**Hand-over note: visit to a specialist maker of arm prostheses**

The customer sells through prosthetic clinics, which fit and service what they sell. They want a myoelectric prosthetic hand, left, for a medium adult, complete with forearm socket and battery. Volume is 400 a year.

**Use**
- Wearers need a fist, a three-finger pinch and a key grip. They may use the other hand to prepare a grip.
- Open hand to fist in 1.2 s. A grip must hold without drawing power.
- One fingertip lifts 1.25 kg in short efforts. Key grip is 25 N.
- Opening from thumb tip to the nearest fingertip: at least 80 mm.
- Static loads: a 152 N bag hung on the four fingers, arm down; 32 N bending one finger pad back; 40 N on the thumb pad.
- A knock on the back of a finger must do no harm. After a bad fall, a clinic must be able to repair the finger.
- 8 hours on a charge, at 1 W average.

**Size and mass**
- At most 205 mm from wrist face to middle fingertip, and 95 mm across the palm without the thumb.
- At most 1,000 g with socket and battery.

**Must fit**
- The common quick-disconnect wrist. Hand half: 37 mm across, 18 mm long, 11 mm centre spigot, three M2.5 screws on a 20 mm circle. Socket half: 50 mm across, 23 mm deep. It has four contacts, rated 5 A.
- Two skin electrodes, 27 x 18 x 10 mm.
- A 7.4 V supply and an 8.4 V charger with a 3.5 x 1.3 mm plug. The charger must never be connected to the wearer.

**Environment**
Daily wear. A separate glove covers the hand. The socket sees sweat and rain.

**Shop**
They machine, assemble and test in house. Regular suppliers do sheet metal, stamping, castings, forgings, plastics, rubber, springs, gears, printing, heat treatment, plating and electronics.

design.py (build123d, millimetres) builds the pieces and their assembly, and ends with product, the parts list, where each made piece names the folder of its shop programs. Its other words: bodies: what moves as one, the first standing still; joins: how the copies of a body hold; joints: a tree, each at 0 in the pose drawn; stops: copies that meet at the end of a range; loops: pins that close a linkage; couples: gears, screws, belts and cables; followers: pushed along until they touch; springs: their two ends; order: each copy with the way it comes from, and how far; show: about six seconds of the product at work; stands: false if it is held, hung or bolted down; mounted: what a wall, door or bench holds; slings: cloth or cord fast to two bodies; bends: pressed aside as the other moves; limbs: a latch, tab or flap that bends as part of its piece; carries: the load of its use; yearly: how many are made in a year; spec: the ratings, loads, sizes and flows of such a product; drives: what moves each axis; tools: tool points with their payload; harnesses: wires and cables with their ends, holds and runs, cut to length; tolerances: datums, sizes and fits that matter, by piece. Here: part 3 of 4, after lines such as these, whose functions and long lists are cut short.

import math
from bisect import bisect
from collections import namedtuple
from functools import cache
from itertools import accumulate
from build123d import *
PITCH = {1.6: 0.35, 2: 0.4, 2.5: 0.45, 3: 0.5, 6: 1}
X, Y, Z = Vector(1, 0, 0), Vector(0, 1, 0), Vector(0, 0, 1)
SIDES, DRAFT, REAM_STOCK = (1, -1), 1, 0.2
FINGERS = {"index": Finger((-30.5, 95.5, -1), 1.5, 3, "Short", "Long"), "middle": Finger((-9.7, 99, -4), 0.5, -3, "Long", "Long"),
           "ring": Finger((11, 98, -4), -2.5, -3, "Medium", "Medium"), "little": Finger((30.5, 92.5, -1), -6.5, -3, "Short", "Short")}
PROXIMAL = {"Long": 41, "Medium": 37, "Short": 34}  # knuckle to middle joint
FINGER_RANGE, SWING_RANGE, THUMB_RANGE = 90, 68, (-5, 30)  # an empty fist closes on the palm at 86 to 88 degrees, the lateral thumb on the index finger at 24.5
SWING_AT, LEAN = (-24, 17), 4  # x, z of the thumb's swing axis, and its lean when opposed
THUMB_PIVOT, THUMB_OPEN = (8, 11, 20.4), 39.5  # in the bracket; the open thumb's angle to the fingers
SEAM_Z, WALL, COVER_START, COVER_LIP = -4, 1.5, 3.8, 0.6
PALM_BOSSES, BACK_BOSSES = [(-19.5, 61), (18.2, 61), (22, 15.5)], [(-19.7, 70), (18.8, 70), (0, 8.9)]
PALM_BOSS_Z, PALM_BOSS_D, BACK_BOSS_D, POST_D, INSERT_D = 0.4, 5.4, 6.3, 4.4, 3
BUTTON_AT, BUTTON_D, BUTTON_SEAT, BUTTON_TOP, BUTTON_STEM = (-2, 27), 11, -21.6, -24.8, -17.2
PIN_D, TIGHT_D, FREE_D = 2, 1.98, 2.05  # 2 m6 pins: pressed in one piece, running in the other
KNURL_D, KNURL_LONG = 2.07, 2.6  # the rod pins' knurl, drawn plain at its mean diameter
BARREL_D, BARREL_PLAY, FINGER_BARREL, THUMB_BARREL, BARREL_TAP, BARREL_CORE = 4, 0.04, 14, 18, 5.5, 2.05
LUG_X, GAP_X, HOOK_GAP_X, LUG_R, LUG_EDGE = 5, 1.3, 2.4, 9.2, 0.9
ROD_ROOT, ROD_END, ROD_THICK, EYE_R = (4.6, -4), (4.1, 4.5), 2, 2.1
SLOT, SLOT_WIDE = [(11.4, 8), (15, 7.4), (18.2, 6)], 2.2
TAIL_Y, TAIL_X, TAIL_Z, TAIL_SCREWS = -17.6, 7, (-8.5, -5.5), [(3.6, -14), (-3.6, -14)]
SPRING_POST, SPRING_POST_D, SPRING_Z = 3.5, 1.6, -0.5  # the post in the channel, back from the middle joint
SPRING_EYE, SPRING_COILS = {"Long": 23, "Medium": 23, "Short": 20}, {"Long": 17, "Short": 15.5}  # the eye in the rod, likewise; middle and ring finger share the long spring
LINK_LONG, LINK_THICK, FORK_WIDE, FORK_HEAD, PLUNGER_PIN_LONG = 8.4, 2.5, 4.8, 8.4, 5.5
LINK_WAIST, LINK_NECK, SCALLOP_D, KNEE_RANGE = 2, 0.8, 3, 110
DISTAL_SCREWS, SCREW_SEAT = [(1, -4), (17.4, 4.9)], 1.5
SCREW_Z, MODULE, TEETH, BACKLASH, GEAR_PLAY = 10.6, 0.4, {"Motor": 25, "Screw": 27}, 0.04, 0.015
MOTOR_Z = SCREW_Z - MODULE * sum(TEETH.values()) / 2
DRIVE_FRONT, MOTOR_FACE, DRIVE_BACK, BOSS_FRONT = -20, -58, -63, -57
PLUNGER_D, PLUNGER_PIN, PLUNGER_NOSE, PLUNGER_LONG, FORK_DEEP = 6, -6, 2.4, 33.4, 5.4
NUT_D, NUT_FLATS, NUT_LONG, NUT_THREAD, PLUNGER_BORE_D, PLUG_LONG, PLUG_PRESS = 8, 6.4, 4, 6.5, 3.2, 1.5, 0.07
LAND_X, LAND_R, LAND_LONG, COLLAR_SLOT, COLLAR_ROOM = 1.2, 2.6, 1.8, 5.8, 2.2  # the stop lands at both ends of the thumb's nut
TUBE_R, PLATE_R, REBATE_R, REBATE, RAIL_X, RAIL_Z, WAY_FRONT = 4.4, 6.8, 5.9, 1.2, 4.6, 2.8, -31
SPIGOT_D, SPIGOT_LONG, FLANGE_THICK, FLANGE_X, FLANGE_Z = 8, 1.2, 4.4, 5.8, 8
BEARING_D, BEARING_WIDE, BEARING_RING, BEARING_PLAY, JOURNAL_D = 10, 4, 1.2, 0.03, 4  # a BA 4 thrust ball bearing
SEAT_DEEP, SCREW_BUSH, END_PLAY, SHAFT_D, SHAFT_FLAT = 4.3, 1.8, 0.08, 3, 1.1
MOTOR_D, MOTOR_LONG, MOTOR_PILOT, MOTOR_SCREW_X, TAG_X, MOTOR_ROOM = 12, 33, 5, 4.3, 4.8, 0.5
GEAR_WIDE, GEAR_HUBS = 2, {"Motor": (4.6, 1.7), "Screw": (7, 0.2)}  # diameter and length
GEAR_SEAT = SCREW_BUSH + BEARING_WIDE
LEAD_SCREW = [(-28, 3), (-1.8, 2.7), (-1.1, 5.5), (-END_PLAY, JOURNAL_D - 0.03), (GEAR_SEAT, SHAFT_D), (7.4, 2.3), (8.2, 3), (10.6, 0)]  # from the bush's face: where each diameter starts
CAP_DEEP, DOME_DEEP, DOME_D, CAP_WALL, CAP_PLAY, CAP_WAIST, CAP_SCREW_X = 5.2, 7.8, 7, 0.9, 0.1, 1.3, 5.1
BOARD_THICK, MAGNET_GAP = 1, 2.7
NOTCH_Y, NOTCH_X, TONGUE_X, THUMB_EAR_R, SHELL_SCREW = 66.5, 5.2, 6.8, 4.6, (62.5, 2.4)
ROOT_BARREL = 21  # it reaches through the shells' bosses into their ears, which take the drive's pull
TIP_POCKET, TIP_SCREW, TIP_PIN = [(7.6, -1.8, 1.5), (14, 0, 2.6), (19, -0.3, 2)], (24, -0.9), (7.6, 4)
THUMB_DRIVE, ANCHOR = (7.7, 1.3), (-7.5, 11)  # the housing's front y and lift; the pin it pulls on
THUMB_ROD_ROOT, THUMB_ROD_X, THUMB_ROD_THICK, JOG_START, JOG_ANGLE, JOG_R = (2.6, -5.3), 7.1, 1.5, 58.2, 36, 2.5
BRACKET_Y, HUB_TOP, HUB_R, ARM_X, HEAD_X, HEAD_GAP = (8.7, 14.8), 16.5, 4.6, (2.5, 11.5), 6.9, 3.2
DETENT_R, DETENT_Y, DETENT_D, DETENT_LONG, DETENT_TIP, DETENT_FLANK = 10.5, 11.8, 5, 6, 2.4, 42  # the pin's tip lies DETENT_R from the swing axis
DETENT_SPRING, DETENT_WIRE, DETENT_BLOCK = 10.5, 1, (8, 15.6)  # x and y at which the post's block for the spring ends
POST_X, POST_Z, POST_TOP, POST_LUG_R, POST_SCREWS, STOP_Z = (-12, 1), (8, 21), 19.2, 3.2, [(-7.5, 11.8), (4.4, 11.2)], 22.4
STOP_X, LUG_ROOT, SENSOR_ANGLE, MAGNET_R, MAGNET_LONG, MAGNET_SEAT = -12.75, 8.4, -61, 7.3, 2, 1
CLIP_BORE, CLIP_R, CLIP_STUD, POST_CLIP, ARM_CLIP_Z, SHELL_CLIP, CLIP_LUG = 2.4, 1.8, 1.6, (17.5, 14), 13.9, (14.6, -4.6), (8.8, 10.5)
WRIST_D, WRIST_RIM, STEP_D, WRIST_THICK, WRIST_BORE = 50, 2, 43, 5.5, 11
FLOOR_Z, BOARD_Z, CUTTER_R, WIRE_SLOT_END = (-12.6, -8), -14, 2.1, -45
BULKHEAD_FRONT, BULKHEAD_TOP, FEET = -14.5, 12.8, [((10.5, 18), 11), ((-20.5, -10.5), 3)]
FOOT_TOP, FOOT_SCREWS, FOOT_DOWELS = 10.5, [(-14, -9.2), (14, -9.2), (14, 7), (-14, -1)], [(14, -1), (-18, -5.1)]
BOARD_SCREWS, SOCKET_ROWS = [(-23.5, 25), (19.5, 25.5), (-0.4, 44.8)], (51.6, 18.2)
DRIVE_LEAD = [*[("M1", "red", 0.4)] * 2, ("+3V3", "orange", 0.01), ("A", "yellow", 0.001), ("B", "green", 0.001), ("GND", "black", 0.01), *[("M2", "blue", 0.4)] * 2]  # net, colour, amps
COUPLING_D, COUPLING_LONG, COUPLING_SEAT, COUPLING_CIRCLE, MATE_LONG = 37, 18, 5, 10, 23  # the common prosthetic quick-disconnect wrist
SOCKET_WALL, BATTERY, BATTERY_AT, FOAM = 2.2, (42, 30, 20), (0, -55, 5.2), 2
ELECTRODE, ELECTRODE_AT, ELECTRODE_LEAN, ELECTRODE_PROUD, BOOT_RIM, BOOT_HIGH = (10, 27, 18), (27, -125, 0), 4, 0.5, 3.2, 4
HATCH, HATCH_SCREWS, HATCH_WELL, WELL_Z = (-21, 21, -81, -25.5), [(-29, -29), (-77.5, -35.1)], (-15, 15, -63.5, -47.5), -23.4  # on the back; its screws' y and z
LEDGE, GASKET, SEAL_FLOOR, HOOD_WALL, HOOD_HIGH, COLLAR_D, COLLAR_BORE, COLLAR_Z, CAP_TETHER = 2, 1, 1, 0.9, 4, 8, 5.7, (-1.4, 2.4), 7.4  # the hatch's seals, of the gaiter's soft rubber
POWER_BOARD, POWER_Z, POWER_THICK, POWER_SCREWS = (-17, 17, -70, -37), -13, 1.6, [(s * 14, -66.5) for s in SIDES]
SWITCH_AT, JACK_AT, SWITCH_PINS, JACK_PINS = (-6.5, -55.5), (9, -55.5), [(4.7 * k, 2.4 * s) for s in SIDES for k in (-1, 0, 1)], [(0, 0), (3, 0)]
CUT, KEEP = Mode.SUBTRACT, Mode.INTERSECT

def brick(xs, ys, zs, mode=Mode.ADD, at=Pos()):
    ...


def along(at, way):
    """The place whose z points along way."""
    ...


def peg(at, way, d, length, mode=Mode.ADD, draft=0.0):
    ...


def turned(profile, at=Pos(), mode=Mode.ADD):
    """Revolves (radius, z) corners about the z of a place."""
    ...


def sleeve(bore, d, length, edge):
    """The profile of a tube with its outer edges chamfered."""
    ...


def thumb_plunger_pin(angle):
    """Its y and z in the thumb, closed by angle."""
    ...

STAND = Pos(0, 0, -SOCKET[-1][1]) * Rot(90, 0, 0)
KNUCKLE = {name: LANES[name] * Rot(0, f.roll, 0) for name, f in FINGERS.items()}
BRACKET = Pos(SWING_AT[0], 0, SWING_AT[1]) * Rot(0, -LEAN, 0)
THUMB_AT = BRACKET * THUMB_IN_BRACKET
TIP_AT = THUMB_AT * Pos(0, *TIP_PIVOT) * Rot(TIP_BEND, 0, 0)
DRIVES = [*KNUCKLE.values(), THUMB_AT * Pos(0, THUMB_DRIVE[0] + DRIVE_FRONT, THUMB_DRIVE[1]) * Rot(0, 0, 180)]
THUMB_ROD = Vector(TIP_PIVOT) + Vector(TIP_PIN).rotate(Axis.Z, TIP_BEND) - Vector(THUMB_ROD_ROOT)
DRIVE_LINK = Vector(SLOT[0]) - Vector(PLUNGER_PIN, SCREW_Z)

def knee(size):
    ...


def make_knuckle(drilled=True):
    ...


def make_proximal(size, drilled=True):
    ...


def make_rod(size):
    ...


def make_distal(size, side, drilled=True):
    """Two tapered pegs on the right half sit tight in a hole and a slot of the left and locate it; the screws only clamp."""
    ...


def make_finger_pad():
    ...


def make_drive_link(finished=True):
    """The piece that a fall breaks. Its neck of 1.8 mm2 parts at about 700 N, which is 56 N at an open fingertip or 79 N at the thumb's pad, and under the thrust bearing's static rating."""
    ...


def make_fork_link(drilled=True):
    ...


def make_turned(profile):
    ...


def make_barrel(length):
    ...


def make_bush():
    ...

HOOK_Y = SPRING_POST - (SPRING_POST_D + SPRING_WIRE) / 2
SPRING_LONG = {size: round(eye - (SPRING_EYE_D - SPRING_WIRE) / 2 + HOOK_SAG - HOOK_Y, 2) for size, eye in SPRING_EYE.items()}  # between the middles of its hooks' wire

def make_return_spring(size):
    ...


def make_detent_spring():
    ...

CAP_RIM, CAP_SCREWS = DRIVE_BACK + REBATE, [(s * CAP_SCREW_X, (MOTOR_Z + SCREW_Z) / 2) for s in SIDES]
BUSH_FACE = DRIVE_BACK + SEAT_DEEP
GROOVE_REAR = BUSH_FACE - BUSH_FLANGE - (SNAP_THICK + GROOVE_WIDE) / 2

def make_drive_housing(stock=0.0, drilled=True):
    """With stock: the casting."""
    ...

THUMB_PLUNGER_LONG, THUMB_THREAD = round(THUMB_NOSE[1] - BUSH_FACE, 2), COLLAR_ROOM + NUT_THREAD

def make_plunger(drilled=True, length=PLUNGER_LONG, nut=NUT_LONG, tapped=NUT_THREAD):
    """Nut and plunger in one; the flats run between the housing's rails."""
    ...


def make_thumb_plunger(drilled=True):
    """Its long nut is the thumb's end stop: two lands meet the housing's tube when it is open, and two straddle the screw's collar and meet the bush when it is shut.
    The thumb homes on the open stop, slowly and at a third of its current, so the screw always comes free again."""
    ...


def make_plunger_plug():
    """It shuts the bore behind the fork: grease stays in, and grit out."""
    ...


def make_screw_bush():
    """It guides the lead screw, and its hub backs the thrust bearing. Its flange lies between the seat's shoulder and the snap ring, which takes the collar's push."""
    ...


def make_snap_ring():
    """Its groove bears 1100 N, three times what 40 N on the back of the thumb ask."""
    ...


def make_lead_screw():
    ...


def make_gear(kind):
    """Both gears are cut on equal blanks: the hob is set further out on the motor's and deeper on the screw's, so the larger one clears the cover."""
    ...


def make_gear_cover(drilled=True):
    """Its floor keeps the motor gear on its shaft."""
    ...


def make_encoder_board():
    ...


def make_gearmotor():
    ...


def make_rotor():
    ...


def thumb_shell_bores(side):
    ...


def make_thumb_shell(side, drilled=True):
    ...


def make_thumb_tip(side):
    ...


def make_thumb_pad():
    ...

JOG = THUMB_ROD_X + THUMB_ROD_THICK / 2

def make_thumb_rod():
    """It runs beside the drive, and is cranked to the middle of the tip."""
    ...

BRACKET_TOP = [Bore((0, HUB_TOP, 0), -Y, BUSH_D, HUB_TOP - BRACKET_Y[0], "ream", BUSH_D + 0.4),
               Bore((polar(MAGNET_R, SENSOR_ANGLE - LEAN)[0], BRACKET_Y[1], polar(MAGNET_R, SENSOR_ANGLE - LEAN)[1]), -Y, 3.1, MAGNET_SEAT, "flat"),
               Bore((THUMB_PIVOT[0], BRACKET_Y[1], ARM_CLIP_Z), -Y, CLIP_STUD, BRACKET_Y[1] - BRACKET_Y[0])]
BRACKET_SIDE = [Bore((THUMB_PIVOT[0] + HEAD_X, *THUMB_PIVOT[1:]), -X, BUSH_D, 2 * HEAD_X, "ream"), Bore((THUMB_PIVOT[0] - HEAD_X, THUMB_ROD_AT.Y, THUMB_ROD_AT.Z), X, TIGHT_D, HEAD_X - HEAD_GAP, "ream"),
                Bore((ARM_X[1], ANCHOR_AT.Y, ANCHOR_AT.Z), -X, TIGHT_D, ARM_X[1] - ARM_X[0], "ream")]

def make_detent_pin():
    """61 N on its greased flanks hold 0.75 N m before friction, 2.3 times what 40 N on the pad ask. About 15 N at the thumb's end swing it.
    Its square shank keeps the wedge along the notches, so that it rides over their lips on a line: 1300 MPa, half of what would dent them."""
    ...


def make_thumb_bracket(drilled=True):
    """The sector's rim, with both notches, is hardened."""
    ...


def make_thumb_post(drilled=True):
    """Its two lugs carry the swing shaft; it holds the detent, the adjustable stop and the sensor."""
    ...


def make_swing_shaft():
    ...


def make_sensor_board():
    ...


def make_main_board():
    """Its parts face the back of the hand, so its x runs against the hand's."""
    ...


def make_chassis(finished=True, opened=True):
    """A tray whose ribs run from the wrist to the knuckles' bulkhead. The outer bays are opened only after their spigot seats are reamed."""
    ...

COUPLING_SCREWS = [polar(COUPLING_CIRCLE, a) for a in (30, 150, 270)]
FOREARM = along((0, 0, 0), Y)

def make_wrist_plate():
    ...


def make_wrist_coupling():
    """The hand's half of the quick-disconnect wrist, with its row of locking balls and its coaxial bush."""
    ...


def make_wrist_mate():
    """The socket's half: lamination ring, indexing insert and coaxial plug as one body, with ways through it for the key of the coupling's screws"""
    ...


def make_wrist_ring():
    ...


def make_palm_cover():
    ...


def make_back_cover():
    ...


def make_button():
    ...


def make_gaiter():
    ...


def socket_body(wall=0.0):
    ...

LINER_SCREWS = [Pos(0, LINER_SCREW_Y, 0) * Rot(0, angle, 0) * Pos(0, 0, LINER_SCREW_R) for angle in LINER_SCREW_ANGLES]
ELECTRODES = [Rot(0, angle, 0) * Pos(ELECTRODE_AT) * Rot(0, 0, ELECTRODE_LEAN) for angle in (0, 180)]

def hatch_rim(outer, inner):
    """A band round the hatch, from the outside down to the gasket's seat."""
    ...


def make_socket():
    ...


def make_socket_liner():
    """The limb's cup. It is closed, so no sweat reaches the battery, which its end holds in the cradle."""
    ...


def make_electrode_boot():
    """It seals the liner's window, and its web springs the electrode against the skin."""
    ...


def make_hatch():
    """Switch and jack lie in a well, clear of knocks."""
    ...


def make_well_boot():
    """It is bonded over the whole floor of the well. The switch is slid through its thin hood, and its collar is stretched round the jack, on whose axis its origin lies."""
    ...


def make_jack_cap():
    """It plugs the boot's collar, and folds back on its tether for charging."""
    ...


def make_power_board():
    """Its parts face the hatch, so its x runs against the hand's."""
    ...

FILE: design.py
# ---------------------------------------------------------------- bought pieces
def make_block(size, edge):
    with BuildPart() as block:
        Box(*size)
        fillet(block.edges(), edge)
    return block.part


def make_battery_foam():
    """Foam tape round the battery, open at its lead. Cradle and liner squeeze it by 30%."""
    with BuildPart() as foam:
        add(make_block([size + 2 * FOAM for size in BATTERY], 1.5 + FOAM))
        add(make_block(BATTERY, 1.5), mode=CUT)
        brick((-10.5, 10.5), (0, BATTERY[1]), (-3, 3), CUT)
    return foam.part


def make_hatch_gasket():
    """Foam tape on the ledge. The hatch stops on its screws' bosses when it has squeezed the tape by 30%."""
    with BuildPart() as gasket:
        add(hatch_rim(0.1, LEDGE - 0.1))
        add(socket_body(SOCKET_WALL - 0.3 * GASKET), mode=KEEP)
    return gasket.part


def make_electrode():
    """Its three contacts lie one after another along the muscle."""
    with BuildPart() as electrode:
        add(make_block(ELECTRODE, 1.5))
        for y in (-9, 0, 9):
            brick((-ELECTRODE[0] / 2 - 0.5, 0), (y - 2, y + 2), (-6, 6))
    return electrode.part


def make_power_switch():
    with BuildPart() as switch:
        brick((-6.35, 6.35), (-5.7, 5.7), (0, 6.4))
        brick((-0.8, 3), (-1.9, 1.9), (0, 12.5))
        for spot in SWITCH_PINS:
            peg((*spot, 0), -Z, 1.3, 3.2)
    return switch.part


def make_charge_jack():
    with BuildPart() as jack:
        brick((-4, 4), (-4, 4), (0, 6.4))
        peg((0, 0, 0), Z, 6.2, 9)
        turned([(0.65, 2), (1.9, 2), (1.9, 9), (0, 9), (0, 8), (0.65, 8)], mode=CUT)
        for spot in JACK_PINS:
            peg((*spot, 0), -Z, 1.3, 3.2)
    return jack.part


HEADS = {"ISO4762": {1.6: (3, 1.6, 1.5), 2: (3.8, 2, 1.5), 2.5: (4.5, 2.5, 2)}, "ISO7380": {2.5: (4.7, 1.4, 1.5), 3: (5.7, 1.65, 2)}, "ISO7045": {1.6: (3.2, 1.3, 0), 2: (4, 1.6, 0)},
         "TAPPING": {1.4: (2.7, 1.15, 0), 1.6: (3, 1.3, 0), 2.2: (4.2, 1.8, 0), 2.9: (5.5, 2.4, 0)}, "ISO10642": {2.5: (5.6, 0, 1.5), 3: (6.7, 0, 2)}, "ISO4026": {2.5: (2.5, 0, 1.3), 6: (6, 0, 3)}}  # across, high, key


@cache
def make_screw(standard, d, length):
    (across, high, key), r = HEADS[standard][d], d / 2
    head = {"ISO10642": [(r, r - across / 2), (across / 2, 0)], "ISO4026": [(r, 0)]}.get(standard, [(r, 0), (across / 2, 0), (across / 2, high, high * {"ISO4762": 0.1, "ISO7380": 0.85}.get(standard, 0.5))])
    point = [(0.1 * d, -length), (r, 0.8 * d - length)] if standard == "TAPPING" else [(0.76 * r, -length), (r, 0.24 * r - length)]
    with BuildPart() as screw:
        turned([(0, -length), *point, *head, (0, high)])
        with BuildSketch(Plane.XY.offset(high)):
            if key:
                RegularPolygon(key / 2, 6, major_radius=False)
            else:
                Rectangle(d, d / 4)
                Rectangle(d / 4, d)
        extrude(amount=-0.4 * d, mode=CUT)
    return screw.part


def make_pin(length):
    return make_turned(sleeve(0, PIN_D, length, 0.2))


def make_rod_pin():
    """The plain end leads through the rod's eye; the knurl follows, and bites only in the near lug."""
    length, plain = 2 * LUG_X, 2 * LUG_X - KNURL_LONG
    return make_turned([*sleeve(0, PIN_D, length, 0.2)[:3], (PIN_D / 2, plain), (KNURL_D / 2, plain + 0.3), *sleeve(0, KNURL_D, length, 0.2)[3:]])


def make_nut(d, flats, high):
    with BuildPart() as nut:
        with BuildSketch():
            RegularPolygon(flats / 2, 6, major_radius=False)
            Circle(d / 2, mode=CUT)
        extrude(amount=high)
    return nut.part


def make_cable_clip():
    """Its stud is pushed into a hole, and the lead snaps into its mouth."""
    with BuildPart() as clip:
        peg((-1.5, 0, -CLIP_R), X, 2 * CLIP_R, 3)
        brick((-1.5, 1.5), (-1.2, 1.2), (-CLIP_R, 0))
        peg((0, 0, 0), Z, CLIP_STUD + 0.04, 3)
        peg((-1.5, 0, -CLIP_R), X, CLIP_BORE, 3, CUT)
        brick((-1.5, 1.5), (-0.6, 0.6), (-2 * CLIP_R, -CLIP_R), CUT)
    return clip.part


# ---------------------------------------------------------------- places
def flat_on(x, start, way):
    """The place of a flat link that starts at (y, z) and points along way; its z is the digit's x."""
    return Plane((x, *start), x_dir=(0, way.X, way.Y), z_dir=X).location


HAND, THUMB_P, TIP_P, BRACKET_P = STAND, STAND * THUMB_AT, STAND * TIP_AT, STAND * BRACKET
ROOTS, DRIVE_P = [STAND * place for place in KNUCKLE.values()], [STAND * place for place in DRIVES]
MIDDLES = [root * Pos(0, PROXIMAL[f.proximal], 0) for root, f in zip(ROOTS, FINGERS.values())]
KNEES = [middle * Pos(0, *knee(f.distal)) for middle, f in zip(MIDDLES, FINGERS.values())]
SPRING_P = [middle * along((0, -HOOK_Y, SPRING_Z), -Y) for middle in MIDDLES]
LINK_JOINT = tuple(Vector(PLUNGER_PIN, SCREW_Z) + DRIVE_LINK.normalized() * LINK_LONG)[:2]
THUMB_PLUNGER_PIN = thumb_plunger_pin(0)
PLUNGER_PINS = [*(root * Pos(0, PLUNGER_PIN, SCREW_Z) for root in ROOTS), THUMB_P * Pos(0, *THUMB_PLUNGER_PIN) * Rot(0, 0, 180)]
SCREW_P = [drive * along((0, BUSH_FACE, SCREW_Z), -Y) for drive in DRIVE_P]  # 25 and 27 teeth mesh with both flats toward x
MOTOR_P = [drive * along((0, MOTOR_FACE, MOTOR_Z), -Y) for drive in DRIVE_P]
ENCODER_P = [drive * along((0, MOTOR_FACE + MOTOR_LONG, MOTOR_Z), Y) for drive in DRIVE_P]
PIVOTS = [*((place, FINGER_BARREL) for place in ROOTS + MIDDLES), (THUMB_P, ROOT_BARREL), (TIP_P, THUMB_BARREL)]
BUSH_SEATS = [*((place, LUG_X) for place in ROOTS + MIDDLES), (THUMB_P, HEAD_X), (TIP_P, TONGUE_X), (BRACKET_P * Pos(0, (BRACKET_Y[0] + HUB_TOP) / 2, 0) * Rot(0, 0, 90), (HUB_TOP - BRACKET_Y[0]) / 2)]
CAP_P = HAND * along((*JACK_AT, WELL_Z - COLLAR_Z[1]), -Z)
DETENT_P = HAND * along((SWING_AT[0] + DETENT_R, DETENT_Y, SWING_AT[1]), X)
CLIP_P = [HAND * Plane((POST_X[1], *POST_CLIP), x_dir=Z, z_dir=-X).location, BRACKET_P * Plane((THUMB_PIVOT[0], BRACKET_Y[0], ARM_CLIP_Z), x_dir=Z - X, z_dir=Y).location,
          THUMB_P * along((-CLIP_LUG[0], *SHELL_CLIP), -X)]

if __name__ == "__main__":
    short_proximal, short_rod, long_distal = make_proximal("Short"), make_rod("Short"), {s: make_distal("Long", s) for s in SIDES}
    knuckle, pad, link, fork, spring = make_knuckle(), make_finger_pad(), make_drive_link(), make_fork_link(), {size: make_return_spring(size) for size in SPRING_COILS}
    barrel, bush = {length: make_barrel(length) for length in (FINGER_BARREL, ROOT_BARREL, THUMB_BARREL)}, make_bush()
    housing, plunger, plug, lead_screw, screw_bush = make_drive_housing(), make_plunger(), make_plunger_plug(), make_lead_screw(), make_screw_bush()
    screw_gear, motor_gear, gear_cover = make_gear("Screw"), make_gear("Motor"), make_gear_cover()
    gearmotor, rotor, encoder, magnet, nut = make_gearmotor(), make_rotor(), make_encoder_board(), make_turned(sleeve(1.5, 8, 1.5, 0.2)), make_nut(3, 5.5, 2.4)
    shaft_ring, housing_ring = make_turned(sleeve(JOURNAL_D, BEARING_D - 0.2, BEARING_RING, 0.15)), make_turned(sleeve(JOURNAL_D + 0.2, BEARING_D, BEARING_WIDE - BEARING_RING - 0.03, 0.15))
    pin, electrode, boot, clip = {length: make_pin(length) for length in (5, PLUNGER_PIN_LONG, 8, 14)}, make_electrode(), make_electrode_boot(), make_cable_clip()
    rod_pin, snap_ring = make_rod_pin(), make_snap_ring()
    assembly = Compound(children=[
        HAND * make_socket(),  # Socket-1
        HAND * make_socket_liner(),  # Socket liner-1
        *[HAND * place * make_screw("TAPPING", 2.9, 6.5) for place in LINER_SCREWS],  # Liner screw
        *[HAND * place * boot for place in ELECTRODES],  # Electrode boot
        *[HAND * place * Pos(ELECTRODE[0] / 2 - ELECTRODE_PROUD, 0, 0) * electrode for place in ELECTRODES],  # Electrode
        HAND * Pos(BATTERY_AT) * make_block(BATTERY, 1.5),  # Battery-1
        HAND * Pos(BATTERY_AT) * make_battery_foam(),  # Battery foam-1
        HAND * along((0, 0, POWER_Z), -Z) * make_power_board(),  # Power board-1
        HAND * along((*SWITCH_AT, POWER_Z - POWER_THICK), -Z) * make_power_switch(),  # Power switch-1
        HAND * along((*JACK_AT, POWER_Z - POWER_THICK), -Z) * make_charge_jack(),  # Charge jack-1
        *[HAND * along((*spot, POWER_Z - POWER_THICK), -Z) * make_screw("TAPPING", 2.2, 6.5) for spot in POWER_SCREWS],  # Power board screw
        HAND * make_hatch_gasket(),  # Hatch gasket-1
        HAND * make_hatch(),  # Hatch-1
        HAND * along((*JACK_AT, WELL_Z), -Z) * make_well_boot(),  # Well boot-1
        CAP_P * make_jack_cap(),  # Jack cap-1
        *[HAND * along((0, *spot), -Z) * make_screw("TAPPING", 2.2, 6.5) for spot in HATCH_SCREWS],  # Hatch screw
        HAND * FOREARM * make_wrist_ring(),  # Wrist ring-1
        HAND * make_wrist_mate(),  # Wrist mate-1
        HAND * make_wrist_coupling(),  # Wrist coupling-1
        *[HAND * along((x, -COUPLING_SEAT, z), -Y) * make_screw("ISO4762", 2.5, 10) for x, z in COUPLING_SCREWS],  # Coupling screw
        HAND * make_wrist_plate(),  # Wrist plate-1
        *[HAND * along((x, 0.1, z), -Y) * make_screw("ISO10642", 3, 12) for x, z in FOOT_SCREWS + POST_SCREWS],  # Wrist screw
        *[HAND * along((x, 1, z), Y) * pin[8] for x, z in FOOT_DOWELS],  # Dowel
        HAND * make_chassis(),  # Chassis-1
        *[root * knuckle for root in ROOTS],  # Knuckle

        *[root * along((x, y, TAIL_Z[0]), -Z) * make_screw("ISO10642", 2.5, 8) for root in ROOTS for x, y in TAIL_SCREWS],  # Knuckle screw
        *[ROOTS[i] * short_proximal for i in (0, 3)],  # Short finger channel
        ROOTS[1] * make_proximal("Long"),  # Long finger channel-1
        ROOTS[2] * make_proximal("Medium"),  # Medium finger channel-1
        *[ROOTS[i] * flat_on(-ROD_THICK / 2, (0, 0), X) * short_rod for i in (0, 3)],  # Short rod
        ROOTS[1] * flat_on(-ROD_THICK / 2, (0, 0), X) * make_rod("Long"),  # Long rod-1
        ROOTS[2] * flat_on(-ROD_THICK / 2, (0, 0), X) * make_rod("Medium"),  # Medium rod-1
        *[MIDDLES[i] * long_distal[1] for i in (0, 1)],  # Long finger right
        *[MIDDLES[i] * long_distal[-1] for i in (0, 1)],  # Long finger left
        MIDDLES[2] * make_distal("Medium", 1),  # Medium finger right-1
        MIDDLES[2] * make_distal("Medium", -1),  # Medium finger left-1
        MIDDLES[3] * make_distal("Short", 1),  # Short finger right-1
        MIDDLES[3] * make_distal("Short", -1),  # Short finger left-1
        *[place * along((SCREW_SEAT, *spot), X) * make_screw("TAPPING", 1.4, 5) for place in KNEES for spot in DISTAL_SCREWS],  # Distal screw
        *[place * pad for place in KNEES],  # Finger pad
        *[SPRING_P[i] * spring["Short"] for i in (0, 3)],  # Return spring
        *[SPRING_P[i] * spring["Long"] for i in (1, 2)],  # Long return spring
        *[place * along((-length / 2, 0, 0), X) * barrel[length] for place, length in PIVOTS[:8]],  # Pivot barrel
        THUMB_P * along((-ROOT_BARREL / 2, 0, 0), X) * barrel[ROOT_BARREL],  # Thumb root barrel-1
        TIP_P * along((-THUMB_BARREL / 2, 0, 0), X) * barrel[THUMB_BARREL],  # Thumb barrel-1
        *[place * along((s * length / 2, 0, 0), X * s) * make_screw("ISO7380", 2.5, 4) for place, length in PIVOTS for s in SIDES],  # Pivot screw
        *[place * along((s * x, 0, 0), X * -s) * bush for place, x in BUSH_SEATS for s in SIDES],  # Bush
        *[place * along((-LUG_X, *spot), X) * rod_pin for places, spot in ((ROOTS, ROD_ROOT), (MIDDLES, ROD_END), ([TIP_P], TIP_PIN)) for place in places],  # Rod pin
        *[root * flat_on(-LINK_THICK / 2, (PLUNGER_PIN, SCREW_Z), DRIVE_LINK) * link for root in ROOTS],  # Drive link
        THUMB_P * flat_on(-LINK_THICK / 2, THUMB_PLUNGER_PIN, Vector(ANCHOR) - Vector(THUMB_PLUNGER_PIN)) * link,  # Drive link-5
        *[root * flat_on(0, LINK_JOINT, DRIVE_LINK) * fork for root in ROOTS],  # Fork link
        *[root * along((-2.5, *LINK_JOINT), X) * pin[5] for root in ROOTS],  # Link pin
        THUMB_P * along((THUMB_ROD_X + THUMB_ROD_THICK, *THUMB_ROD_ROOT), -X) * pin[5],  # Link pin-5
        *[root * along((-7, *SLOT[0]), X) * pin[14] for root in ROOTS],  # Slot pin
        *[place * along((-PLUNGER_PIN_LONG / 2, 0, 0), X) * pin[PLUNGER_PIN_LONG] for place in PLUNGER_PINS],  # Plunger pin
        *[drive * housing for drive in DRIVE_P],  # Drive housing
        *[place * along((0, PLUNGER_NOSE - PLUNGER_LONG, 0), Y) * plunger for place in PLUNGER_PINS[:4]],  # Plunger
        PLUNGER_PINS[4] * along((0, PLUNGER_NOSE - THUMB_PLUNGER_LONG, 0), Y) * make_thumb_plunger(),  # Thumb plunger-1
        *[place * along((0, PLUNGER_NOSE - FORK_DEEP - PLUG_LONG, 0), Y) * plug for place in PLUNGER_PINS],  # Plunger plug
        *[place * lead_screw for place in SCREW_P],  # Lead screw
        *[place * screw_bush for place in SCREW_P],  # Screw bush
        *[drive * along((0, GROOVE_REAR, SCREW_Z), Y) * snap_ring for drive in DRIVE_P],  # Snap ring
        *[place * Pos(0, 0, SCREW_BUSH) * housing_ring for place in SCREW_P],  # Bearing housing ring
        *[place * Pos(0, 0, GEAR_SEAT - BEARING_RING) * shaft_ring for place in SCREW_P],  # Bearing shaft ring
        *[place * Pos(0, 0, GEAR_SEAT) * screw_gear for place in SCREW_P],  # Screw gear
        *[place * Pos(0, 0, GEAR_SEAT + GEAR_HUBS["Screw"][1] + GEAR_WIDE) * nut for place in SCREW_P],  # Gear nut
        *[place * Pos(0, 0, MOTOR_FACE - DRIVE_BACK) * motor_gear for place in MOTOR_P],  # Motor gear
        *[place * gearmotor for place in MOTOR_P[:4]],  # Gearmotor
        *[place * rotor for place in MOTOR_P[:4]],  # Gearmotor rotor
        MOTOR_P[4] * gearmotor,  # Thumb gearmotor-1
        MOTOR_P[4] * rotor,  # Thumb gearmotor rotor-1
        *[place * Pos(s * MOTOR_SCREW_X, 0, MOTOR_FACE - DRIVE_BACK) * make_screw("ISO7045", 1.6, 8) for place in MOTOR_P for s in SIDES],  # Motor screw
        *[place * encoder for place in ENCODER_P],  # Encoder board
        *[place * Pos(0, 0, MAGNET_GAP) * magnet for place in ENCODER_P],  # Encoder magnet
        *[drive * gear_cover for drive in DRIVE_P],  # Gear cover
        *[drive * along((x, CAP_RIM - CAP_DEEP - CAP_WALL, z), -Y) * make_screw("ISO7045", 1.6, 10) for drive in DRIVE_P for x, z in CAP_SCREWS],  # Cover screw
        *[root * along((s * FLANGE_X, BULKHEAD_FRONT, FLANGE_Z), Y) * make_screw("ISO7045", 1.6, 10) for root in ROOTS for s in SIDES],  # Drive screw
        *[THUMB_P * Pos(0, 0.1, 0) * along(bore.at, -Y) * make_screw("ISO7045", 1.6, 8) for s in SIDES for bore in thumb_shell_bores(s)],  # Thumb drive screw
        HAND * make_thumb_post(),  # Thumb post-1
        HAND * along((SWING_AT[0], WRIST_THICK, SWING_AT[1]), Y) * make_swing_shaft(),  # Swing shaft-1
        DETENT_P * make_detent_pin(),  # Detent pin-1
        DETENT_P * Pos(0, 0, DETENT_LONG) * make_detent_spring(),  # Detent spring-1
        DETENT_P * Pos(0, 0, DETENT_LONG + DETENT_SPRING + 5) * make_screw("ISO4026", 6, 5),  # Detent screw-1
        HAND * along((STOP_X + 6, DETENT_Y, STOP_Z), X) * make_screw("ISO4026", 2.5, 6),  # Stop screw-1
        HAND * along((0, POST_TOP + BOARD_THICK, 0), -Y) * make_sensor_board(),  # Sensor board-1
        HAND * along((POST_SCREWS[0][0], POST_TOP + BOARD_THICK, POST_SCREWS[0][1]), Y) * make_screw("ISO7380", 3, 6),  # Sensor screw-1
        BRACKET_P * make_thumb_bracket(),  # Thumb bracket-1
        BRACKET_P * along(BRACKET_TOP[1].at, Y) * Pos(0, 0, -MAGNET_SEAT) * make_turned(sleeve(0, 3, MAGNET_LONG, 0.15)),  # Swing magnet-1
        BRACKET_P * along(BRACKET_SIDE[2].at, -X) * pin[8],  # Anchor pin-1
        *[place * clip for place in CLIP_P],  # Cable clip
        THUMB_P * make_thumb_shell(1),  # Thumb shell outer-1
        THUMB_P * make_thumb_shell(-1),  # Thumb shell inner-1
        THUMB_P * flat_on(THUMB_ROD_X, THUMB_ROD_ROOT, THUMB_ROD) * make_thumb_rod(),  # Thumb rod-1
        TIP_P * make_thumb_tip(1),  # Thumb tip outer-1
        TIP_P * make_thumb_tip(-1),  # Thumb tip inner-1
        TIP_P * make_thumb_pad(),  # Thumb pad-1
        *[place * along((SCREW_SEAT, *spot), X) * make_screw("TAPPING", 1.6, 6) for place, spot in ((THUMB_P, SHELL_SCREW), (TIP_P, TIP_SCREW))],  # Shell screw
        HAND * along((0, 0, BOARD_Z), -Z) * make_main_board(),  # Main board-1
        *[HAND * along((*spot, BOARD_Z - BOARD_THICK), -Z) * make_screw("ISO7045", 2, 6) for spot in BOARD_SCREWS],  # Board screw
        HAND * make_palm_cover(),  # Palm cover-1
        *[HAND * Pos(*spot, PALM_BOSS_Z + 3) * make_turned([(1, 0), (1, -3), (INSERT_D / 2, -3), (INSERT_D / 2, 0)]) for spot in PALM_BOSSES],  # Insert
        *[HAND * along((*spot, FLOOR_Z[0]), -Z) * make_screw("ISO7045", 2, 16) for spot in PALM_BOSSES],  # Palm screw
        HAND * make_gaiter(),  # Gaiter-1
        HAND * make_back_cover(),  # Back cover-1
        HAND * along((*BUTTON_AT, BUTTON_STEM), -Z) * make_button(),  # Button-1
        *[HAND * along((*spot, FLOOR_Z[0] - WALL), -Z) * make_screw("ISO7045", 2, 6) for spot in BACK_BOSSES],  # Back screw
    ])


# ---------------------------------------------------------------- the product
def point(place, *at):
    return [round(v, 3) for v in (place * Pos(*(at or (0, 0, 0)))).position]


def toward(place, way, length=1.0):
    return [round(v, 5) for v in (place * Pos(way * length)).position - place.position]


def some(name, *numbers):
    return [f"{name}-{n}" for n in numbers]


def pair(name, n):
    return some(name, 2 * n - 1, 2 * n)


def put(copies, place, way, travel, **more):
    return {"put": [copies] if isinstance(copies, str) else copies, "from": toward(place, way), "travel": travel, **more}


def both_sides(copies, place, way=X):
    return [put(copy, place, way * s, 5) for copy, s in zip(copies, SIDES)]


def hinge(name, on, place, way=X, **more):
    return {"name": name, "type": "hinge", "on": on, "moves": name, "at": point(place), "axis": toward(place, way), **more}


def made(name, material, finish, **more):
    return {name: {"folder": name.lower().replace(" ", "_"), "material": material, "finish": finish, **more}}


def thread(male, d, start, end, pitch=0):
    return {"male": male, "d": d, "pitch": pitch or PITCH[d], "from": list(start), "to": list(end)}


BLACK, BRIGHT, RUBBER = "#16181c plastic", "stainless steel", "#1e2023 rubber"
WRIST = "prosthetic quick-disconnect wrist with ball lock, indexing detent and 4-way coaxial slip ring, 5 A"
MOTORS = {"Gearmotor": "coreless DC motor 12 mm with 8:1 gearhead and rear shaft, 7.4 V 0.8 A, 18000 rpm, 6.3 mNm at its peak of 1.6 A",
          "Thumb gearmotor": "coreless DC motor 12 mm with 16:1 gearhead and rear shaft, 7.4 V 0.8 A, 18000 rpm, 6.3 mNm at its peak of 1.6 A"}
# Machine screws, set screws and the gear nuts go in with medium thread lock; those that touch the PC-ABS covers go in dry.
STANDARD = {"Liner screw": "TAPPING 2.9x6.5", "Power board screw": "TAPPING 2.2x6.5", "Hatch screw": "TAPPING 2.2x6.5",
            "Coupling screw": "ISO4762 M2.5x10", "Wrist screw": "ISO10642 M3x12", "Dowel": "ISO2338 2x8",
            "Knuckle screw": "ISO10642 M2.5x8", "Distal screw": "TAPPING 1.4x5", "Pivot screw": "ISO7380 M2.5x4", "Cover screw": "ISO7045 M1.6x10", "Thumb drive screw": "ISO7045 M1.6x8",
            "Gear nut": "ISO4032 M3", "Motor screw": "ISO7045 M1.6x8", "Drive screw": "ISO7045 M1.6x10", "Detent screw": "ISO4026 M6x5",
            "Stop screw": "ISO4026 M2.5x6", "Sensor screw": "ISO7380 M3x6", "Swing magnet": "MAGNET 3x2", "Shell screw": "TAPPING 1.6x6", "Board screw": "ISO7045 M2x6",
            "Insert": "INSERT M2x3", "Palm screw": "ISO7045 M2x16", "Back screw": "ISO7045 M2x6"}
HARD_PINS = {"Rod pin": "hinge pin 2 m6 x 10, knurled at one end", "Link pin": "dowel pin ISO 8734 2 x 5", "Slot pin": "dowel pin ISO 8734 2 x 14",
             "Plunger pin": "dowel pin 2 m6 x 5.5", "Anchor pin": "dowel pin ISO 8734 2 x 8"}
pieces = {
    **made("Socket", "PA12", "#a3202a paint"), **made("Hatch", "PA12", "#a3202a paint"), **made("Socket liner", "PA12", "white plastic"),
    **made("Electrode boot", "rubber NBR", RUBBER), **made("Well boot", "rubber CR", RUBBER), **made("Jack cap", "rubber CR", RUBBER),
    **made("Power board", "FR4", "green"), **made("Wrist ring", "ABS", "white plastic"),
    **made("Wrist plate", "aluminium 6061-T6", "black anodised aluminium"), **made("Chassis", "aluminium 7075-T6", "aluminium"), **made("Knuckle", "aluminium A356", "aluminium"),
    **made("Finger pad", "rubber NBR", RUBBER), **made("Return spring", "stainless steel 304", BRIGHT), **made("Long return spring", "stainless steel 304", BRIGHT), **made("Bush", "phosphor bronze", "bronze"),
    **made("Pivot barrel", "stainless steel 303", BRIGHT), **made("Thumb barrel", "stainless steel 303", BRIGHT), **made("Thumb root barrel", "stainless steel 303", BRIGHT),
    **made("Drive link", "brass C360", "brass"), **made("Fork link", "brass C360", "nickel"), **made("Drive housing", "aluminium A356", "aluminium"),
    **made("Plunger", "phosphor bronze", "nickel", threads=[thread(False, 3, (0, 0, 0), (0, 0, NUT_THREAD))]),
    **made("Thumb plunger", "phosphor bronze", "nickel", threads=[thread(False, 3, (0, 0, COLLAR_ROOM), (0, 0, THUMB_THREAD))]),
    **made("Lead screw", "stainless steel 304", BRIGHT, threads=[thread(True, d, (0, 0, start), (0, 0, end)) for (start, d), (end, _) in (LEAD_SCREW[:2], LEAD_SCREW[-2:])]),
    **made("Screw bush", "phosphor bronze", "bronze"), **made("Plunger plug", "brass C360", "brass"), **made("Detent pin", "stainless steel 420", BRIGHT),
    **made("Screw gear", "brass C360", "brass"), **made("Motor gear", "stainless steel 303", BRIGHT), **made("Gear cover", "PA6-GF30", BLACK),
    **made("Thumb post", "aluminium 7075-T6", "aluminium"), **made("Thumb bracket", "stainless steel 420", BRIGHT), **made("Swing shaft", "stainless steel 420", BRIGHT),
    **made("Detent spring", "spring steel", "steel"), **made("Thumb rod", "stainless steel 420", BRIGHT), **made("Thumb pad", "rubber NBR", RUBBER),
    **made("Main board", "FR4", "green"), **made("Encoder board", "FR4", "green"), **made("Sensor board", "FR4", "green"),
    **made("Palm cover", "PC-ABS", "#25272b plastic"), **made("Back cover", "PC-ABS", BLACK), **made("Gaiter", "rubber CR", RUBBER), **made("Button", "rubber NBR", "dark grey rubber"),
    **{name: {"bought": size, "finish": "brass" if name == "Insert" else BRIGHT} for name, size in STANDARD.items()},
    **{name: {"bought": f"{kind}, hardened stainless", "finish": BRIGHT, "material": "stainless steel 420"} for name, kind in HARD_PINS.items()},
    **{f"Bearing {ring} ring": {"bought": "thrust ball bearing BA 4, 4 x 10 x 4, static rating 720 N", "finish": BRIGHT, "material": "steel", "grams": grams}
       for ring, grams in (("shaft", 0.5), ("housing", 0.7))},
    "Wrist coupling": {"bought": WRIST, "finish": "blackened steel", "material": "steel", "grams": 52}, "Wrist mate": {"bought": WRIST, "finish": "aluminium", "material": "aluminium", "grams": 55},
    "Battery": {"bought": "lithium polymer battery 2S 7.4 V 1.3 Ah with protection, balancer and thermistor", "finish": "blue plastic", "material": "plastic", "grams": 52},
    "Battery foam": {"bought": "self-adhesive foam tape, 2 mm", "finish": "dark grey rubber", "material": "foam", "grams": 0.8},
    "Hatch gasket": {"bought": "self-adhesive closed-cell foam tape, 1 mm", "finish": "dark grey rubber", "material": "foam", "grams": 0.1},
    "Power switch": {"bought": "slide switch DPDT for boards, 6 A 28 V", "finish": "black plastic", "material": "plastic", "grams": 3},
    "Charge jack": {"bought": "upright DC jack 3.5 x 1.3 for boards, 2 A", "finish": "black plastic", "material": "plastic", "grams": 1},
    "Electrode": {"bought": "myoelectric skin electrode sensor with amplifier, 27 x 18 x 10, 5 to 19 V", "finish": "grey plastic", "material": "ABS", "grams": 4.4},
    "Snap ring": {"bought": "internal retaining ring, flat wire circlip for a 10 mm bore, 0.9 x 0.5", "finish": BRIGHT, "material": "stainless spring steel 301", "grams": 0.1, "flexible": True},
    "Cable clip": {"bought": "push-mount cable clip for a 2.5 mm bundle", "finish": "white plastic", "material": "PA6", "grams": 0.03},
    "Encoder magnet": {"bought": "encoder ring magnet, 6 poles, 8 x 1.5 x 1.5", "finish": "dark grey plastic", "material": "ferrite", "grams": 0.3},
}
for size in PROXIMAL:
    pieces |= made(f"{size} finger channel", "stainless steel 316", BRIGHT) | made(f"{size} rod", "stainless steel 420", BRIGHT)
    pieces |= made(f"{size} finger left", "PA6-GF30", BLACK) | made(f"{size} finger right", "PA6-GF30", BLACK)
for half in ("shell outer", "shell inner", "tip outer", "tip inner"):
    pieces |= made(f"Thumb {half}", "PA6-GF30", BLACK)
for name, unit in MOTORS.items():
    pieces[name] = {"bought": unit, "finish": "nickel", "material": "steel", "grams": 16, "threads": [thread(False, 1.6, (s * MOTOR_SCREW_X, 0, 0), (s * MOTOR_SCREW_X, 0, -3.6)) for s in SIDES]}
    pieces[f"{name} rotor"] = {"bought": unit, "finish": "copper", "material": "steel", "grams": 3}

bodies = {"socket": [],
          "wrist": ["Wrist coupling-1", "Wrist plate-1", "Chassis-1", "Thumb post-1", "Swing shaft-1", "Detent spring-1", "Detent screw-1", "Stop screw-1", "Sensor board-1", "Sensor screw-1", "Cable clip-1",
                    "Main board-1", "Palm cover-1", "Gaiter-1", "Back cover-1", "Button-1", *some("Wrist screw", *range(1, 7)), *some("Dowel", 1, 2),
                    *(copy for name in ("Coupling screw", "Board screw", "Insert", "Palm screw", "Back screw") for copy in some(name, 1, 2, 3))],
          "detent": ["Detent pin-1"],
          "thumb swing": ["Thumb bracket-1", "Swing magnet-1", "Anchor pin-1", "Link pin-5", "Cable clip-2", *pair("Bush", 9), *pair("Bush", 11)],
          "thumb": ["Thumb shell outer-1", "Thumb shell inner-1", "Shell screw-1", "Cable clip-3", *some("Thumb drive screw", 1, 2), "Thumb root barrel-1", "Thumb barrel-1", *pair("Pivot screw", 9), *pair("Pivot screw", 10)],
          "thumb tip": ["Thumb tip outer-1", "Thumb tip inner-1", "Thumb pad-1", "Shell screw-2", "Rod pin-9", *pair("Bush", 10)],
          "thumb rod": ["Thumb rod-1"], "thumb link": ["Drive link-5", "Plunger pin-5"]}
joints = [hinge("wrist", "socket", HAND * Pos(0, -COUPLING_LONG / 2, 0), Y, holds_by=["Wrist mate-1", "Wrist coupling-1"]),
          {"name": "detent", "type": "slide", "on": "wrist", "moves": "detent", "at": point(DETENT_P), "axis": toward(HAND, X), "range": [0, 1.1]},
          hinge("thumb swing", "wrist", BRACKET_P * Pos(0, DETENT_Y, 0), -Y, range=[0, SWING_RANGE], holds_by=["Detent pin-1", "Thumb bracket-1"]),
          hinge("thumb", "thumb swing", THUMB_P, range=list(THUMB_RANGE)), hinge("thumb tip", "thumb", TIP_P), hinge("thumb rod", "thumb swing", THUMB_P * Pos(JOG, *THUMB_ROD_ROOT)),
          hinge("thumb link", "thumb swing", THUMB_P * Pos(0, *ANCHOR))]
loops = [{"between": ["thumb rod", "thumb tip"], "at": point(TIP_P, 0, *TIP_PIN), "axis": toward(TIP_P, X)}]
springs = [{"copy": "Detent spring-1", "from": ["wrist", point(DETENT_P, 0, 0, DETENT_LONG + DETENT_SPRING)], "to": ["detent", point(DETENT_P, 0, 0, DETENT_LONG)]}]
joins = [["Wrist mate-1", "Socket-1", "glue"], ["Wrist ring-1", "Wrist mate-1", "glue"], ["Gaiter-1", "Palm cover-1", "snap"], ["Button-1", "Back cover-1", "glue"],
         ["Swing shaft-1", "Thumb post-1", "press"], ["Plunger pin-5", "Drive link-5", "press"], ["Swing magnet-1", "Thumb bracket-1", "glue"], ["Battery foam-1", "Battery-1", "glue"],
         ["Cable clip-1", "Thumb post-1", "press"], ["Cable clip-3", "Thumb shell inner-1", "press"],  # the clips hold by barbs on their studs
         ["Hatch gasket-1", "Socket-1", "glue"], ["Well boot-1", "Hatch-1", "glue"], ["Jack cap-1", "Well boot-1", "glue"],
         *([f"Electrode boot-{n}", *how] for n in (1, 2) for how in (("Socket liner-1", "glue"), (f"Electrode-{n}", "press"))),
         *([copy, "Power board-1", "solder"] for copy in ("Power switch-1", "Charge jack-1")), *([copy, "Wrist plate-1", "press"] for copy in some("Dowel", 1, 2)),
         *([copy, "Palm cover-1", "press"] for copy in some("Insert", 1, 2, 3)),  # knurled and melted in
         *([copy, "Thumb bracket-1", "press"] for copy in bodies["thumb swing"][2:])]
for half, bush_copy in zip(bodies["thumb tip"], pair("Bush", 10)):
    joins += [[bush_copy, half, "glue"], ["Rod pin-9", half, "press"], ["Thumb pad-1", half, "glue"]]
couples, drives, drive_groups, finger_steps = [], [], [], []
RETURN_SPRINGS = ["Return spring-1", *some("Long return spring", 1, 2), "Return spring-2"]

for n, ((name, finger), root) in enumerate(zip(FINGERS.items(), ROOTS), 1):
    middle, so_far, coil = MIDDLES[n - 1], list(FINGERS.values())[:n], RETURN_SPRINGS[n - 1]
    channel, rod = (f"{finger.proximal} {piece}-{sum(f.proximal == finger.proximal for f in so_far)}" for piece in ("finger channel", "rod"))
    halves = [f"{finger.distal} finger {side}-{sum(f.distal == finger.distal for f in so_far)}" for side in ("right", "left")]
    bodies["wrist"] += [f"Knuckle-{n}", f"Rod pin-{n}", *pair("Bush", n), *pair("Knuckle screw", n), *pair("Drive screw", n)]
    bodies |= {name: [channel, coil, *some("Pivot barrel", n, n + 4), *pair("Pivot screw", n), *pair("Pivot screw", n + 4)],
               f"{name} tip": [*halves, f"Finger pad-{n}", f"Rod pin-{n + 4}", *pair("Bush", n + 4), *pair("Distal screw", n)],
               f"{name} rod": [rod], f"{name} fork": [f"Fork link-{n}", f"Link pin-{n}", f"Slot pin-{n}"], f"{name} link": [f"Drive link-{n}", f"Plunger pin-{n}"]}
    joints += [hinge(name, "wrist", root, range=[0, FINGER_RANGE]), hinge(f"{name} tip", name, middle), hinge(f"{name} rod", "wrist", root * Pos(0, *ROD_ROOT)),
               hinge(f"{name} fork", name, root * Pos(0, *SLOT[0])),  # the pin lies in a slot, along which a knock folds the finger; the spring keeps it at this end
               hinge(f"{name} link", f"{name} fork", root * Pos(0, *LINK_JOINT), range=[0, KNEE_RANGE], after={name: FINGER_RANGE / 2}, holds_by="load")]  # the two links pull in line, and buckle when the finger is pushed shut
    loops.append({"between": [f"{name} rod", f"{name} tip"], "at": point(middle, 0, *ROD_END), "axis": toward(root, X)})
    springs.append({"copy": coil, "from": [name, point(middle, 0, -HOOK_Y, SPRING_Z)], "to": [f"{name} rod", point(middle, 0, -HOOK_Y - SPRING_LONG[finger.proximal], SPRING_Z)]})
    joins += [*([copy, f"Knuckle-{n}", "press"] for copy in (f"Rod pin-{n}", *pair("Bush", n))), *([f"{kind} pin-{n}", f"Fork link-{n}", "press"] for kind in ("Link", "Slot")),
              [f"Plunger pin-{n}", f"Drive link-{n}", "press"], [*halves, "press"]]
    for half, bush_copy in zip(halves, pair("Bush", n + 4)):
        joins += [[bush_copy, half, "glue"], [f"Rod pin-{n + 4}", half, "press"], [f"Finger pad-{n}", half, "glue"]]
    finger_steps += [
        {"group": f"{name} distal", "steps": [{"put": halves[1:]}, put(halves[0], root, X, 8), put(pair("Distal screw", n), root, X, 10), *both_sides(pair("Bush", n + 4), root), put(f"Finger pad-{n}", root, Z, 12)]},
        {"group": f"{name} links", "steps": [{"put": [f"Fork link-{n}"]}, put(f"Drive link-{n}", root, -Y, 8), put(f"Link pin-{n}", root, X, 7)]},
        {"group": f"{name} finger", "steps": [
            {"put": [f"Knuckle-{n}"]}, *both_sides(pair("Bush", n), root), put(rod, root, Y, 12), put(f"Rod pin-{n}", root, X, 14), put(channel, root, Y, 55),
            put(f"Pivot barrel-{n}", root, X, 16), *both_sides(pair("Pivot screw", n), root), put(coil, root, Y, 28), put(f"@{name} distal", root, Y, 15),
            put([f"Pivot barrel-{n + 4}", f"Rod pin-{n + 4}"], root, X, 16), *both_sides(pair("Pivot screw", n + 4), root), put(f"@{name} links", root, Z, 12), put(f"Slot pin-{n}", root, X, 16)]},
        {"put": [f"@{name} drive"], "path": [toward(root, -Y, 16.6 if name in ("middle", "ring") else 1.5), toward(HAND, Z, 35)]}, put(pair("Drive screw", n), root, Y, 14),
        put(f"@{name} finger", root, Y, 110), put(pair("Knuckle screw", n), root, -Z, 10),
        put(f"Plunger pin-{n}", root, X, 7)]  # it slips through the plunger and is tight only in the link, so a screw press in the hand sets and draws it

# The bridges' limit of 1.6 A gives 6.3 mN m, and the motor bears half of that without end. Through 8:1, the 25:27 spur pair and a greased 0.5 mm lead that is 190 N and, running free, 17 mm/s.
# A finger's crank grows from 10 mm when open to 14 mm; its torques are those at mid-travel. Its pad presses with 13 N when open, friction taken off, and a fist takes 1.1 s.
# The thumb's 16:1 gives 340 N on a 12 mm crank, and 30 N in key grip. The screws lock themselves, so holding a load takes no current.
for n, (name, drive) in enumerate(zip([*FINGERS, "thumb"], DRIVE_P), 1):
    carrier, case, shaft, ram = ("wrist", f"Gearmotor-{n}", f"Gearmotor rotor-{n}", f"Plunger-{n}") if n < 5 else ("thumb", "Thumb gearmotor-1", "Thumb gearmotor rotor-1", "Thumb plunger-1")
    bodies[carrier] += [f"Drive housing-{n}", f"Screw bush-{n}", f"Snap ring-{n}", f"Bearing housing ring-{n}", f"Gear cover-{n}", f"Encoder board-{n}", case, *pair("Motor screw", n), *pair("Cover screw", n)]
    bodies |= {f"{name} plunger": [ram, f"Plunger plug-{n}"], f"{name} screw": [f"Lead screw-{n}", f"Bearing shaft ring-{n}", f"Screw gear-{n}", f"Gear nut-{n}"],
               f"{name} motor": [shaft, f"Motor gear-{n}", f"Encoder magnet-{n}"]}
    joints += [{"name": f"{name} plunger", "type": "slide", "on": carrier, "moves": f"{name} plunger", "at": point(drive, 0, (DRIVE_FRONT + WAY_FRONT) / 2, SCREW_Z), "axis": toward(drive, -Y)},
               hinge(f"{name} screw", carrier, SCREW_P[n - 1] * Pos(0, 0, SCREW_BUSH / 2), Z), hinge(f"{name} motor", carrier, MOTOR_P[n - 1], Z)]
    loops.append({"between": [f"{name} link", f"{name} plunger"], "at": point(PLUNGER_PINS[n - 1]), "axis": toward(drive, X)})
    couples += [{"follows": f"{name} screw", "drive": f"{name} plunger", "ratio": -360 / PITCH[3], "between": [f"Lead screw-{n}", ram]},
                {"follows": f"{name} motor", "drive": f"{name} screw", "ratio": -TEETH["Screw"] / TEETH["Motor"], "between": [f"Motor gear-{n}", f"Screw gear-{n}"]}]
    drives.append({"joint": name, "by": [case, shaft], **(dict(rated=1.24, peak=2.48, speed=83) if n < 5 else dict(rated=2, peak=4, speed=41))})
    joins += [[f"Plunger plug-{n}", ram, "press"], [f"Screw bush-{n}", f"Drive housing-{n}", "press"], [f"Snap ring-{n}", f"Drive housing-{n}", "snap"],
              [f"Encoder magnet-{n}", shaft, "press"], [f"Encoder board-{n}", case, "solder"]]
    drive_groups.append({"group": f"{name} nut", "steps": [{"put": [ram]}, put(f"Plunger plug-{n}", drive, Y, 8)]})
    drive_groups.append({"group": f"{name} drive", "steps": [
        {"put": [f"Drive housing-{n}"]}, put(f"@{name} nut", drive, -Y, 62), put(f"Lead screw-{n}", drive, -Y, 36), put(f"Screw bush-{n}", drive, -Y, 12), put(f"Snap ring-{n}", drive, -Y, 12),
        put([f"Bearing housing ring-{n}", f"Bearing shaft ring-{n}"], drive, -Y, 12),
        {"put": [case, shaft], "path": [toward(drive, Y, 10), toward(drive, -Z, 15)]}, put(pair("Motor screw", n), drive, -Y, 10), put(f"Screw gear-{n}", drive, -Y, 8),
        put(f"Gear nut-{n}", drive, -Y, 4), put(f"Motor gear-{n}", drive, -Y, 8), put(f"Encoder board-{n}", drive, Y, 25), put(f"Encoder magnet-{n}", drive, Y, 22),
        put(f"Gear cover-{n}", drive, -Y, 10), put(pair("Cover screw", n), drive, -Y, 12)]})

thumb_groups = [
    {"group": "thumb end", "steps": [{"put": ["Thumb tip inner-1"]}, put("Thumb tip outer-1", TIP_P, X, 15), put("Shell screw-2", TIP_P, X, 14), *both_sides(pair("Bush", 10), TIP_P),
                                     put("Thumb rod-1", TIP_P, Z, 10), put("Rod pin-9", TIP_P, X, 16), put("Thumb pad-1", TIP_P, Z, 10)]},
    {"group": "inner shell", "steps": [{"put": ["Thumb shell inner-1"]}, put("Cable clip-3", CLIP_P[2], -Z, 4)]},
    {"group": "thumb body", "steps": [
        {"put": ["@thumb drive"]}, put("@thumb end", THUMB_P, X, 25), put("@inner shell", THUMB_P, -X, 25), put("Thumb shell outer-1", THUMB_P, X, 25), put("Shell screw-1", THUMB_P, X, 16),
        put(some("Thumb drive screw", 1, 2), THUMB_P, -Y, 10), put("Thumb barrel-1", THUMB_P, X, 22), *both_sides(pair("Pivot screw", 10), THUMB_P)]},
    {"group": "post", "steps": [{"put": ["Thumb post-1"]}, put("Detent pin-1", HAND, -X, 20)]},
    {"group": "thumb base", "steps": [
        {"put": ["Thumb bracket-1"]}, *both_sides(pair("Bush", 9), THUMB_P), *both_sides(pair("Bush", 11), BRACKET_P, Y), put("Swing magnet-1", BRACKET_P, Y, 5),
        put("Drive link-5", THUMB_P, Y, 15), put("Anchor pin-1", BRACKET_P, X, 12), put("@post", HAND, Vector(4, 0, -3).normalized(), 30), put("Swing shaft-1", HAND, -Y, 15),
        put("Detent spring-1", HAND, X, 14), put("Detent screw-1", HAND, X, 6), put("Stop screw-1", HAND, X, 16),
        put("Sensor board-1", HAND, Y, 8), put("Sensor screw-1", HAND, Y, 8), *(put(f"Cable clip-{n}", place, -Z, 4) for n, place in enumerate(CLIP_P[:2], 1))]}]
thumb_steps = [put("@thumb body", THUMB_P, Y, 20), put("Thumb root barrel-1", THUMB_P, X, 24), *both_sides(pair("Pivot screw", 9), THUMB_P), put(["Plunger pin-5", "Link pin-5"], THUMB_P, X, 14)]
# The palm cover lifts off the drives and slides past the thumb toward the fingertips, so the thumb stays whole.
PALM_WAY = [(0, 0, 0), (-1.3, 0, 9.1), (-2, 0, 9.4), (-2, 0, 15), (-4, -1, 20.5), (-7, 4, 24), (-4, 12, 25.5), (-4.5, 20, 21), (-2, 40, 22.5), (-2, 190, 22.5)]
order = [
    *drive_groups, *thumb_groups, {"put": ["Chassis-1"]}, *finger_steps,
    put("Wrist plate-1", HAND, -Y, 10), put(some("Dowel", 1, 2), HAND, -Y, 10), put("@thumb base", HAND, Z, 40), put(some("Wrist screw", *range(1, 7)), HAND, -Y, 12),
    put(["Wrist coupling-1", "Wrist mate-1"], HAND, -Y, 10), put(some("Coupling screw", 1, 2, 3), HAND, -Y, 30),  # the mate belongs in the socket and clicks on last
    *thumb_steps, put("Main board-1", HAND, -Z, 15), put(some("Board screw", 1, 2, 3), HAND, -Z, 8),
    {"group": "palm shell", "steps": [{"put": ["Palm cover-1"]}, put(some("Insert", 1, 2, 3), HAND, -Z, 10)]},
    {"put": ["@palm shell"], "path": [toward(HAND, Vector(b) - Vector(a)) for a, b in zip(PALM_WAY, PALM_WAY[1:])]}, put(some("Palm screw", 1, 2, 3), HAND, -Z, 18), put("Gaiter-1", THUMB_P, Y, 130),
    {"group": "back shell", "steps": [{"put": ["Back cover-1"]}, put("Button-1", HAND, Z, 25)]}, put("@back shell", HAND, -Z, 30), put(some("Back screw", 1, 2, 3), HAND, -Z, 18),
    put("Wrist ring-1", HAND, -Y, 25),
    put("Socket-1", HAND, -Y, 20),
    {"group": "power unit", "steps": [{"put": ["Power board-1"]}, put(["Power switch-1", "Charge jack-1"], HAND, -Z, 6)]},
    {"group": "battery", "steps": [{"put": ["Battery-1"]}, {"put": ["Battery foam-1"], "in_place": "wound"}]},
    {"group": "inner cup", "steps": [{"put": ["Socket liner-1"]}, *(put(f"{piece}-{n}", HAND * place, X, 12) for n, place in enumerate(ELECTRODES, 1) for piece in ("Electrode boot", "Electrode"))]},
    put("@power unit", HAND, -Z, 28), put(some("Power board screw", 1, 2), HAND, -Z, 30), put("@battery", HAND, -Y, 130), put("@inner cup", HAND, -Y, 96),
    *(put(f"Liner screw-{n}", HAND * place, Z, 8) for n, place in enumerate(LINER_SCREWS, 1)),
    {"group": "sealed hatch", "steps": [{"put": ["Hatch-1"]}, put("Well boot-1", HAND, -Z, 14), put("Jack cap-1", HAND, -Z, 12)]},
    put("Hatch gasket-1", HAND, -Z, 16), put("@sealed hatch", HAND, -Z, 16), put(some("Hatch screw", 1, 2), HAND, -Z, 9)]


# Rails. VIN: 7.4 V from the protected 2S battery through the power board's 5 A fuse, the power switch, which is the stop, and the wrist's slip ring; two 3 A contacts a pole.
# VBAT: VIN behind a 5 A fuse, for the five bridges. +3V3: a regulator on the main board, 250 mA, for controller, radio, sensors and vibrator.
# Motors: a bridge each (U1 to U5), limited to 1.6 A; each motor and its encoder share an eight-wire lead to J1 to J5, two 1 A contacts a pole.
# The screws hold without a brake, so the controller squeezes with three motors at a time, which is 4.8 A. Swing sensor: J6.
# Electrodes: fed with VSKIN, which is VIN behind a 50 mA fuse; their signals pass the power board, the slip ring and the wrist lead, J7, to two analogue inputs.
# Charging: the switch throws both poles of the battery from the hand and the electrodes to the fused jack, so the charger never meets the wearer.
def end(copy, by, place, at, out, row=X, **more):
    return {"on": copy, "by": by, "at": point(place, *at), "out": toward(place, out), "row": toward(place, row), **more}


def main_socket(n):
    return {"board": "Main board-1", "ref": f"J{n}", "keyed": "no two leads reach each other's sockets"}


def by_way_of(*points, place=HAND):
    return [point(place, *p) for p in points]

def drive_harness(n, name, out, run, **more):
    wires = [[net if net in ("+3V3", "GND") else f"{name.upper()}_{net}>{net}", f"main.{pin}", f"drive.{pin}", f"AWG32 silicone {colour}", amps] for pin, (net, colour, amps) in enumerate(DRIVE_LEAD, 1)]
    return {"name": f"{name.title()} lead", "after": "Main board-1", "ends": {"main": main_socket(n), "drive": {"board": f"Encoder board-{n}", "ref": "J1", "out": toward(DRIVE_P[n - 1], out)}},
            "runs": [["main", *run, "drive"]], "wires": wires, **more}


def power_socket(n, **more):
    return {"board": "Power board-1", "ref": f"J{n}", **more}


def straight_through(wires, first, second):
    return [[net, f"{first}.{pin}", f"{second}.{pin}", size, amps] for pin, (net, size, amps) in enumerate(wires, 1)]
